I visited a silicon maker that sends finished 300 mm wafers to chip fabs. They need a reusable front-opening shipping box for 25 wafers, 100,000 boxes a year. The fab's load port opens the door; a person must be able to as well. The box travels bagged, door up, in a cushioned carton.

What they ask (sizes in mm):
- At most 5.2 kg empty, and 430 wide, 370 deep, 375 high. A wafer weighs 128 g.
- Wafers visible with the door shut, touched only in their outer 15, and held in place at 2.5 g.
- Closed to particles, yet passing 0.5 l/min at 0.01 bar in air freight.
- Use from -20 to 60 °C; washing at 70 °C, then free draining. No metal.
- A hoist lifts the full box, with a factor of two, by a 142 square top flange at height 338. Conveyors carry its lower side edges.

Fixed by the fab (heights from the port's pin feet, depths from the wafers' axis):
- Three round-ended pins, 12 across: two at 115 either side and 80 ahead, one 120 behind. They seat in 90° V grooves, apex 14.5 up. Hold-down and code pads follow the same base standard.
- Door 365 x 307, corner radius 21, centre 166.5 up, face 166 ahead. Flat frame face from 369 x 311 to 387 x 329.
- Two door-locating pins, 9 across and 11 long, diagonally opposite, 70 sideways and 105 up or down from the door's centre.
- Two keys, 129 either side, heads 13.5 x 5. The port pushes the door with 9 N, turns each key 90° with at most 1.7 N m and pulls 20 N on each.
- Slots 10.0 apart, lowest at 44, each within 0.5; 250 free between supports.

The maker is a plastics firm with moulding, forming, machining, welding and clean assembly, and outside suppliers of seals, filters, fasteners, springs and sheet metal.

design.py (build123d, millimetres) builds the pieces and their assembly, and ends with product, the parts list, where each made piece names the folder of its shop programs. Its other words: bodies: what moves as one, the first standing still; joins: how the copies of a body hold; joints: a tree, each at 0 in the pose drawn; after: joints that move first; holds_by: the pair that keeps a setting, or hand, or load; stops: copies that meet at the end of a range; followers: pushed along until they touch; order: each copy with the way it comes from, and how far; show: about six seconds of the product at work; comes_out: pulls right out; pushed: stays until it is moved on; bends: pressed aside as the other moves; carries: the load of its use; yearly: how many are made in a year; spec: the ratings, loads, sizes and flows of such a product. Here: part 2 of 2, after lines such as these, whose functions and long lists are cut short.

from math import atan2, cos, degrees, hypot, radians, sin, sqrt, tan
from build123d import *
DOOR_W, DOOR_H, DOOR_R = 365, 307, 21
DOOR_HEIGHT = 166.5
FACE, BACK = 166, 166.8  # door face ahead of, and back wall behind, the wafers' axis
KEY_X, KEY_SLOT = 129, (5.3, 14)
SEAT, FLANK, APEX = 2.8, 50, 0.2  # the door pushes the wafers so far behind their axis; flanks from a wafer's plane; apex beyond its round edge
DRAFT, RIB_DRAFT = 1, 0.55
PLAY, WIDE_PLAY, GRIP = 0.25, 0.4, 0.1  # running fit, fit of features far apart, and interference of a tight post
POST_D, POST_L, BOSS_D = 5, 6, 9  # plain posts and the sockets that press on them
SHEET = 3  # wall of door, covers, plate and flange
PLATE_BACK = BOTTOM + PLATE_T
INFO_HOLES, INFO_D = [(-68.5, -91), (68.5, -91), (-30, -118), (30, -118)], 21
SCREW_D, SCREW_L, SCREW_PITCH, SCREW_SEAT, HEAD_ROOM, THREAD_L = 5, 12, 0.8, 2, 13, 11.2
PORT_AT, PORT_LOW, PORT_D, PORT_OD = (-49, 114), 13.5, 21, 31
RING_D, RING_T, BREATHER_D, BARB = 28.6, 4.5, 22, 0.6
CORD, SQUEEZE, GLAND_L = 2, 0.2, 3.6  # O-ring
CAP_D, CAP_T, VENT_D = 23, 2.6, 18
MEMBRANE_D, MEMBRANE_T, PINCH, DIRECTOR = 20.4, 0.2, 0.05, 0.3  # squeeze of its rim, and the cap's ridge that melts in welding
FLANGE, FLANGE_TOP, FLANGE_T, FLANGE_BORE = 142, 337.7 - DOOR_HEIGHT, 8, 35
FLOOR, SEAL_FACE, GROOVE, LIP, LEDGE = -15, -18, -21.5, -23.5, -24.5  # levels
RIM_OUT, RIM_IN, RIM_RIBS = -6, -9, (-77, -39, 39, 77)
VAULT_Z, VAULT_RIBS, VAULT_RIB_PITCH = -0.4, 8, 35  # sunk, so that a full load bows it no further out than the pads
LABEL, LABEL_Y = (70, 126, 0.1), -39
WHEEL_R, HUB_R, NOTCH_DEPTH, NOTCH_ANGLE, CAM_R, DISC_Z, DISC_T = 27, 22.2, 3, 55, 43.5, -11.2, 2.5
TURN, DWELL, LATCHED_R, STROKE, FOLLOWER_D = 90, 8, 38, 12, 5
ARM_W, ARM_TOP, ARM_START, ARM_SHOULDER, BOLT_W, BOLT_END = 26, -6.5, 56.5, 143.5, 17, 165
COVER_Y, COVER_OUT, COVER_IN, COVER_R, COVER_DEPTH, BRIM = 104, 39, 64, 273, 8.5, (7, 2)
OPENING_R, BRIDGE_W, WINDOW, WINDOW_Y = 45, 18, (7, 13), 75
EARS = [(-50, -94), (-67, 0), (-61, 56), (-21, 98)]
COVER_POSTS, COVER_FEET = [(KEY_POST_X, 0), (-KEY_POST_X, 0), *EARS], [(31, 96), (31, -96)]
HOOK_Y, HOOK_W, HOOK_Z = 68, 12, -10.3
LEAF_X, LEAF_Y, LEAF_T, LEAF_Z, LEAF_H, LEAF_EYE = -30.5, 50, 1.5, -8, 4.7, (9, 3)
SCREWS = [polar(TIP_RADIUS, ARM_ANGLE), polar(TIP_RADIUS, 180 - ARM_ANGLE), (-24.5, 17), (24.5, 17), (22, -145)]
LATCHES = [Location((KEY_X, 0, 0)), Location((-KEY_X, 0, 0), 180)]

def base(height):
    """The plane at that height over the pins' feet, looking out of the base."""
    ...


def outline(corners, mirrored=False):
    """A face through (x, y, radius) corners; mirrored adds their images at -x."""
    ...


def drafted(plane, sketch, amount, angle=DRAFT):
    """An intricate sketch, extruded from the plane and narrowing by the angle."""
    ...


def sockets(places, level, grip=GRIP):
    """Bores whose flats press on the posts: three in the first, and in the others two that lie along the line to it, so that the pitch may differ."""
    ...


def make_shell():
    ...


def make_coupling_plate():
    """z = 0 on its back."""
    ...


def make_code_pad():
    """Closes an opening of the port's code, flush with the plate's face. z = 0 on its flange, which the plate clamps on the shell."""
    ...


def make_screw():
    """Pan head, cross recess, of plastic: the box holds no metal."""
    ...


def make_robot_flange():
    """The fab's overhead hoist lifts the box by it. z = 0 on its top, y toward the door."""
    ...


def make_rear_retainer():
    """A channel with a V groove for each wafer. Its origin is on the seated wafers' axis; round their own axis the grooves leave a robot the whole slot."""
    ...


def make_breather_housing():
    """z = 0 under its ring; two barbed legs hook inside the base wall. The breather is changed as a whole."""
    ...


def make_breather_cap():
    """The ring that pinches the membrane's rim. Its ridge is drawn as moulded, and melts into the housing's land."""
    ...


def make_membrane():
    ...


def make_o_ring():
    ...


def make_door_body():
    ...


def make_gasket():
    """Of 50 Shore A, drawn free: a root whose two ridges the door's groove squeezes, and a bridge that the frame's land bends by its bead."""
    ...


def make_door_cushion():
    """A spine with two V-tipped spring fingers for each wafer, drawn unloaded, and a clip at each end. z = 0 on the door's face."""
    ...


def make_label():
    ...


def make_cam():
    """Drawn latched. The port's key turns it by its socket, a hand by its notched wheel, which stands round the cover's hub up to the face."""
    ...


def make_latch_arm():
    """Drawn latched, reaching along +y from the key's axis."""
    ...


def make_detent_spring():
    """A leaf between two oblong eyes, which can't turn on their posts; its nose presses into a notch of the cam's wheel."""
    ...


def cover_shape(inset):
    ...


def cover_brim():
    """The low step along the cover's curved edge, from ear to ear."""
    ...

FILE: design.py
def make_latch_cover():
    under, shape = Plane.XY.offset(-SHEET), cover_shape(0)
    with BuildPart() as cover:
        add(drafted(under, shape, SHEET) + drafted(under, shape, SHEET - COVER_DEPTH))
        add(drafted(Plane.XY.offset(-COVER_DEPTH), cover_shape(2), COVER_DEPTH - SHEET), mode=Mode.SUBTRACT)
        with BuildSketch(Plane.XY.offset(ARM_TOP + PLAY)):  # the skirt holds the arms down
            Rectangle(ARM_W + 8, 3 * COVER_Y)
        extrude(amount=-COVER_DEPTH, taper=-DRAFT, mode=Mode.SUBTRACT)
        with BuildSketch(under):  # and leaves room for the detent spring
            with Locations((LEAF_X - 10, 0)):
                Rectangle(30, 2 * LEAF_Y)
        extrude(amount=-COVER_DEPTH, taper=-DRAFT, mode=Mode.SUBTRACT)
        with BuildSketch(Plane.XY.offset(-COVER_DEPTH)):
            add(cover_brim())
        extrude(amount=BRIM[1])

        # FOUP door: the key's head turns behind the slot in this hub, and can then pull the door
        with BuildSketch(under):
            Circle(HUB_R)
            with Locations(*EARS):
                Circle(BOSS_D / 2)
            Rectangle(OPENING_R + 2, BRIDGE_W, align=(Align.MAX, Align.CENTER))
            Rectangle(*KEY_SLOT, mode=Mode.SUBTRACT)
        extrude(amount=SHEET)
        with BuildSketch(under):
            with GridLocations(1, 2 * WINDOW_Y, 1, 2):
                Rectangle(*WINDOW)
            with Locations((-OPENING_R, 0)), GridLocations(1, 2 * BRIDGE_W, 1, 2):
                SlotOverall(20, 5)
        extrude(amount=SHEET, mode=Mode.SUBTRACT)
        with BuildSketch(under):  # legs that press on the door's posts, and two plain feet; the hub's legs stop the cam
            with Locations(*COVER_POSTS, *COVER_FEET):
                Circle(BOSS_D / 2)
        extrude(amount=FLOOR + SHEET, taper=RIB_DRAFT)
        add(sockets(COVER_POSTS, FLOOR), mode=Mode.SUBTRACT)
        for places, height in ((COVER_POSTS[:2] + COVER_FEET, -FLOOR - SHEET), (EARS, -FLOOR)):
            with BuildSketch(Plane.XY.offset(FLOOR)):
                with Locations(*places):
                    Circle(POST_D / 2 - 0.1)
            extrude(amount=height, taper=DRAFT, mode=Mode.SUBTRACT)
        rim = DOOR_W / 2 + RIM_IN - KEY_X
        with BuildSketch(Plane.XZ.offset(HOOK_Y), Plane.XZ.offset(-HOOK_Y)):  # hooks that snap into the door's rim
            add(outline([(COVER_OUT - 1, 0), (rim - 0.55, 0), (rim - 0.35, HOOK_Z), (rim + 0.6, HOOK_Z), (rim + 0.6, HOOK_Z - 0.5), (rim - 1.1, HOOK_Z - 3),
                         (rim - 1.9, HOOK_Z - 3), (rim - 2.1, -SHEET), (COVER_OUT - 1, -SHEET)]))
        extrude(amount=HOOK_W / 2, both=True)
    return cover.part


AXIS = Pos(0, 0, BACK)
DOOR = Pos(0, 0, BACK + FACE)

if __name__ == "__main__":
    screw, retainer, cam, arm = make_screw(), make_rear_retainer(), make_cam(), make_latch_arm()
    spring, cover, pad = make_detent_spring(), make_latch_cover(), make_code_pad()
    on_base = lambda height, x=0, y=0: AXIS * Location(base(height)) * Pos(x, y)
    port = on_base(PORT_LOW, *PORT_AT)
    assembly = Compound(children=[
        AXIS * make_shell(),  # Shell-1
        on_base(PLATE_BACK) * make_coupling_plate(),  # Coupling plate-1
        *[on_base(PLATE_BACK, *at) * pad for at in INFO_HOLES],  # Code pad
        *[on_base(PLATE_BACK - SCREW_SEAT, *at) * screw for at in SCREWS],  # Screw
        Location(Plane((0, FLANGE_TOP, BACK), x_dir=(-1, 0, 0), z_dir=(0, 1, 0))) * make_robot_flange(),  # Robot flange-1
        *[Location((0, 0, BACK - SEAT), a) * retainer for a in (0, 180)],  # Rear retainer
        port * make_breather_housing(),  # Breather housing-1
        port * Pos(0, 0, RING_T - CAP_T - MEMBRANE_T + PINCH) * make_membrane(),  # Membrane-1
        port * Pos(0, 0, RING_T - CAP_T) * make_breather_cap(),  # Breather cap-1
        port * Pos(0, 0, -CORD) * make_o_ring(),  # O-ring-1
        DOOR * make_door_body(),  # Door body-1
        DOOR * make_gasket(),  # Gasket-1
        DOOR * make_door_cushion(),  # Door cushion-1
        DOOR * Pos(0, LABEL_Y, VAULT_Z) * make_label(),  # Label-1
        *[DOOR * at * cam for at in LATCHES],  # Cam
        *[DOOR * at * Rot(0, 0, a) * arm for at in LATCHES for a in (0, 180)],  # Latch arm
        *[DOOR * at * spring for at in LATCHES],  # Detent spring
        *[DOOR * at * cover for at in LATCHES],  # Latch cover
    ])

TOP, UP, DOWN, OUT = BACK + FACE, [0, 0, 1], [0, 0, -1], [0, -1, 0]
KEYS = {"right key": (1, KEY_X), "left key": (2, -KEY_X)}
BOLTS = [(1, 1, KEY_X, 1), (2, 1, KEY_X, -1), (3, 2, -KEY_X, -1), (4, 2, -KEY_X, 1)]  # arm, its cam, x, and the way it latches along y


def moulded(name, material, finish, **more):
    return {name: {"folder": name.lower().replace(" ", "_"), "material": material, "finish": finish, **more}}


product = {
    "name": "Front opening shipping box for 300 mm wafers",
    "yearly": 100000,
    "pieces": {
        **moulded("Shell", "PC", "clear"),
        **moulded("Coupling plate", "PC", "black plastic"),
        **moulded("Code pad", "PC", "#d0d0d4 plastic"),
        **moulded("Robot flange", "PC", "#3c3c40 plastic"),
        **moulded("Rear retainer", "acetal (POM)", "#e8e6e0 plastic"),
        **moulded("Breather housing", "PC", "black plastic"),
        **moulded("Breather cap", "PC", "#d0d0d4 plastic"),
        **moulded("Door body", "PC", "clear"),
        **moulded("Gasket", "TPE", "#b0a68c plastic"),
        **moulded("Door cushion", "PC", "clear"),
        **moulded("Cam", "PA6", "#5c5e5a plastic"),
        **moulded("Latch arm", "acetal (POM)", "#ece6d4 plastic"),
        **moulded("Detent spring", "acetal (POM)", "#ece6d4 plastic", flexible=True),
        **moulded("Latch cover", "PC", "#666864 plastic"),
        "Screw": {"bought": f"ISO7045 M{SCREW_D}x{SCREW_L}", "material": "PEEK", "finish": "#c4c2bc plastic"},
        "O-ring": {"bought": f"ORING {BREATHER_D}x{CORD}", "material": "rubber FKM"},
        "Membrane": {"bought": "PTFE filter membrane disc, 0.2 micron", "material": "PTFE", "finish": "#909094 plastic", "grams": 0.1},
        "Label": {"bought": "self-adhesive polyester label, blank", "material": "PET", "finish": "white plastic", "grams": 1},
    },
    "bodies": {
        "box": ["Shell-1"],
        "door": ["Door body-1", "Gasket-1", "Door cushion-1", "Label-1", *[f"{p}-{n}" for p in ("Detent spring", "Latch cover") for n in (1, 2)]],
        **{f"cam {n}": [f"Cam-{n}"] for n in (1, 2)},
        **{f"arm {n}": [f"Latch arm-{n}"] for n, *_ in BOLTS},
    },
    "joins": [
        ["Robot flange-1", "Shell-1", "snap"], ["Breather housing-1", "Shell-1", "snap"],
        ["Breather cap-1", "Breather housing-1", "weld"],  # ultrasonic
        *[[f"Rear retainer-{n}", "Shell-1", "press"] for n in (1, 2)],
        ["Door cushion-1", "Door body-1", "snap"], ["Label-1", "Door body-1", "glue"],
        *[[f"Detent spring-{n}", "Door body-1", "press"] for n in (1, 2)],  # and shut in by its cover
        *[[f"Latch cover-{n}", "Door body-1", how] for n in (1, 2) for how in ("press", "snap")],  # legs on the posts, hooks in the rim
    ],
    "joints": [
        # Latched, the gasket lifts the door 0.2 off its standoff and against the bolts; it is drawn on the standoff
        # A hand or the load port's opener carries the door out
        {"name": "door", "type": "slide", "on": "box", "moves": "door", "at": [0, 0, TOP], "axis": UP, "range": [0, 120], "comes_out": True, "holds_by": "hand", "after": {key: TURN for key in KEYS}},
        *[{"name": key, "type": "hinge", "on": "door", "moves": f"cam {n}", "at": [x, 0, TOP], "axis": UP, "range": [0, TURN], "holds_by": [f"Detent spring-{n}", f"Cam-{n}"]} for key, (n, x) in KEYS.items()],
        *[{"name": f"bolt {n}", "type": "slide", "on": "door", "moves": f"arm {n}", "at": [x, way * WINDOW_Y, TOP + ARM_TOP], "axis": [0, -way, 0], "range": [0, STROKE]} for n, _, x, way in BOLTS],
    ],
    "stops": [{"joint": "door", "at": 0, "between": ["Door body-1", "Shell-1"]},
              *[{"joint": key, "at": at, "between": [f"Cam-{n}", f"Latch cover-{n}"]} for key, (n, _) in KEYS.items() for at in (0, TURN)]],
    "followers": [{"joint": f"bolt {n}", "between": [f"Latch arm-{n}", f"Cam-{c}"], "pushed": True} for n, c, *_ in BOLTS],
    "bends": [[f"Detent spring-{n}", f"Cam-{n}"] for n in (1, 2)],
    "order": [
        {"put": ["Shell-1"]},
        {"put": ["Rear retainer-1", "Rear retainer-2"], "from": UP, "travel": 340},
        {"group": "breather", "steps": [
            {"put": ["Breather housing-1"]},
            {"put": ["Membrane-1"], "from": OUT, "travel": 10},
            {"put": ["Breather cap-1"], "from": OUT, "travel": 10},
            {"put": ["O-ring-1"], "from": [0, 1, 0], "travel": 20}]},
        {"put": ["@breather"], "from": OUT, "travel": 40},
        {"put": [f"Code pad-{n + 1}" for n in range(len(INFO_HOLES))], "from": OUT, "travel": 30},
        {"put": ["Coupling plate-1"], "from": OUT, "travel": 30},
        {"put": [f"Screw-{n + 1}" for n in range(len(SCREWS))], "from": OUT, "travel": 30},
        {"put": ["Robot flange-1"], "from": DOWN, "travel": 250},
        {"group": "door", "steps": [
            {"put": ["Door body-1"]},
            {"put": ["Gasket-1"], "from": DOWN, "travel": 30},
            {"put": ["Door cushion-1"], "from": DOWN, "travel": 40}]},
        {"put": ["@door"], "from": UP, "travel": 50},
        *[{"put": [f"Latch arm-{n}"], "path": [[0, -21.5 * way, 0], [0, 0, 30]]} for n, _, _, way in BOLTS],
        *[{"put": [f"{p}-1", f"{p}-2"], "from": UP, "travel": 30} for p in ("Cam", "Detent spring", "Latch cover")],
        {"put": ["Label-1"], "from": UP, "travel": 10},
    ],
    "show": [{"move": {key: TURN for key in KEYS}, "seconds": 1.5}, {"move": {"door": 120}, "seconds": 1.5},
             {"move": {"door": 0}, "seconds": 1.5}, {"move": {key: 0 for key in KEYS}, "seconds": 1.5}],
    "carries": [{"on": ["Rear retainer-1", "Rear retainer-2"], "newtons": 32}],  # 25 wafers on edge
    "spec": {
        "size": [389.5, 336.9, 332.8], "grams": 4600, "wafer": 300,
        "work": [{"drive": "right key", "by": "motor", "out": "bolt 1", "travel": STROKE, "newtons": 40, "rated": 1700}],  # the motor is the load port's
        "loads": [{"on": "Robot flange-1", "newtons": 77, "way": [0, 1, 0]},
                  *[{"on": f"Latch cover-{n}", "newtons": 20, "way": UP, "at": [x, 0, TOP]} for n, x in KEYS.values()]],
        "mates": [["Shell-1", "FOUP base", [0, -DOOR_HEIGHT, BACK], OUT], ["Door body-1", "FOUP door", [0, 0, TOP], UP], ["Shell-1", "wafer slots 300"]],
    },
}
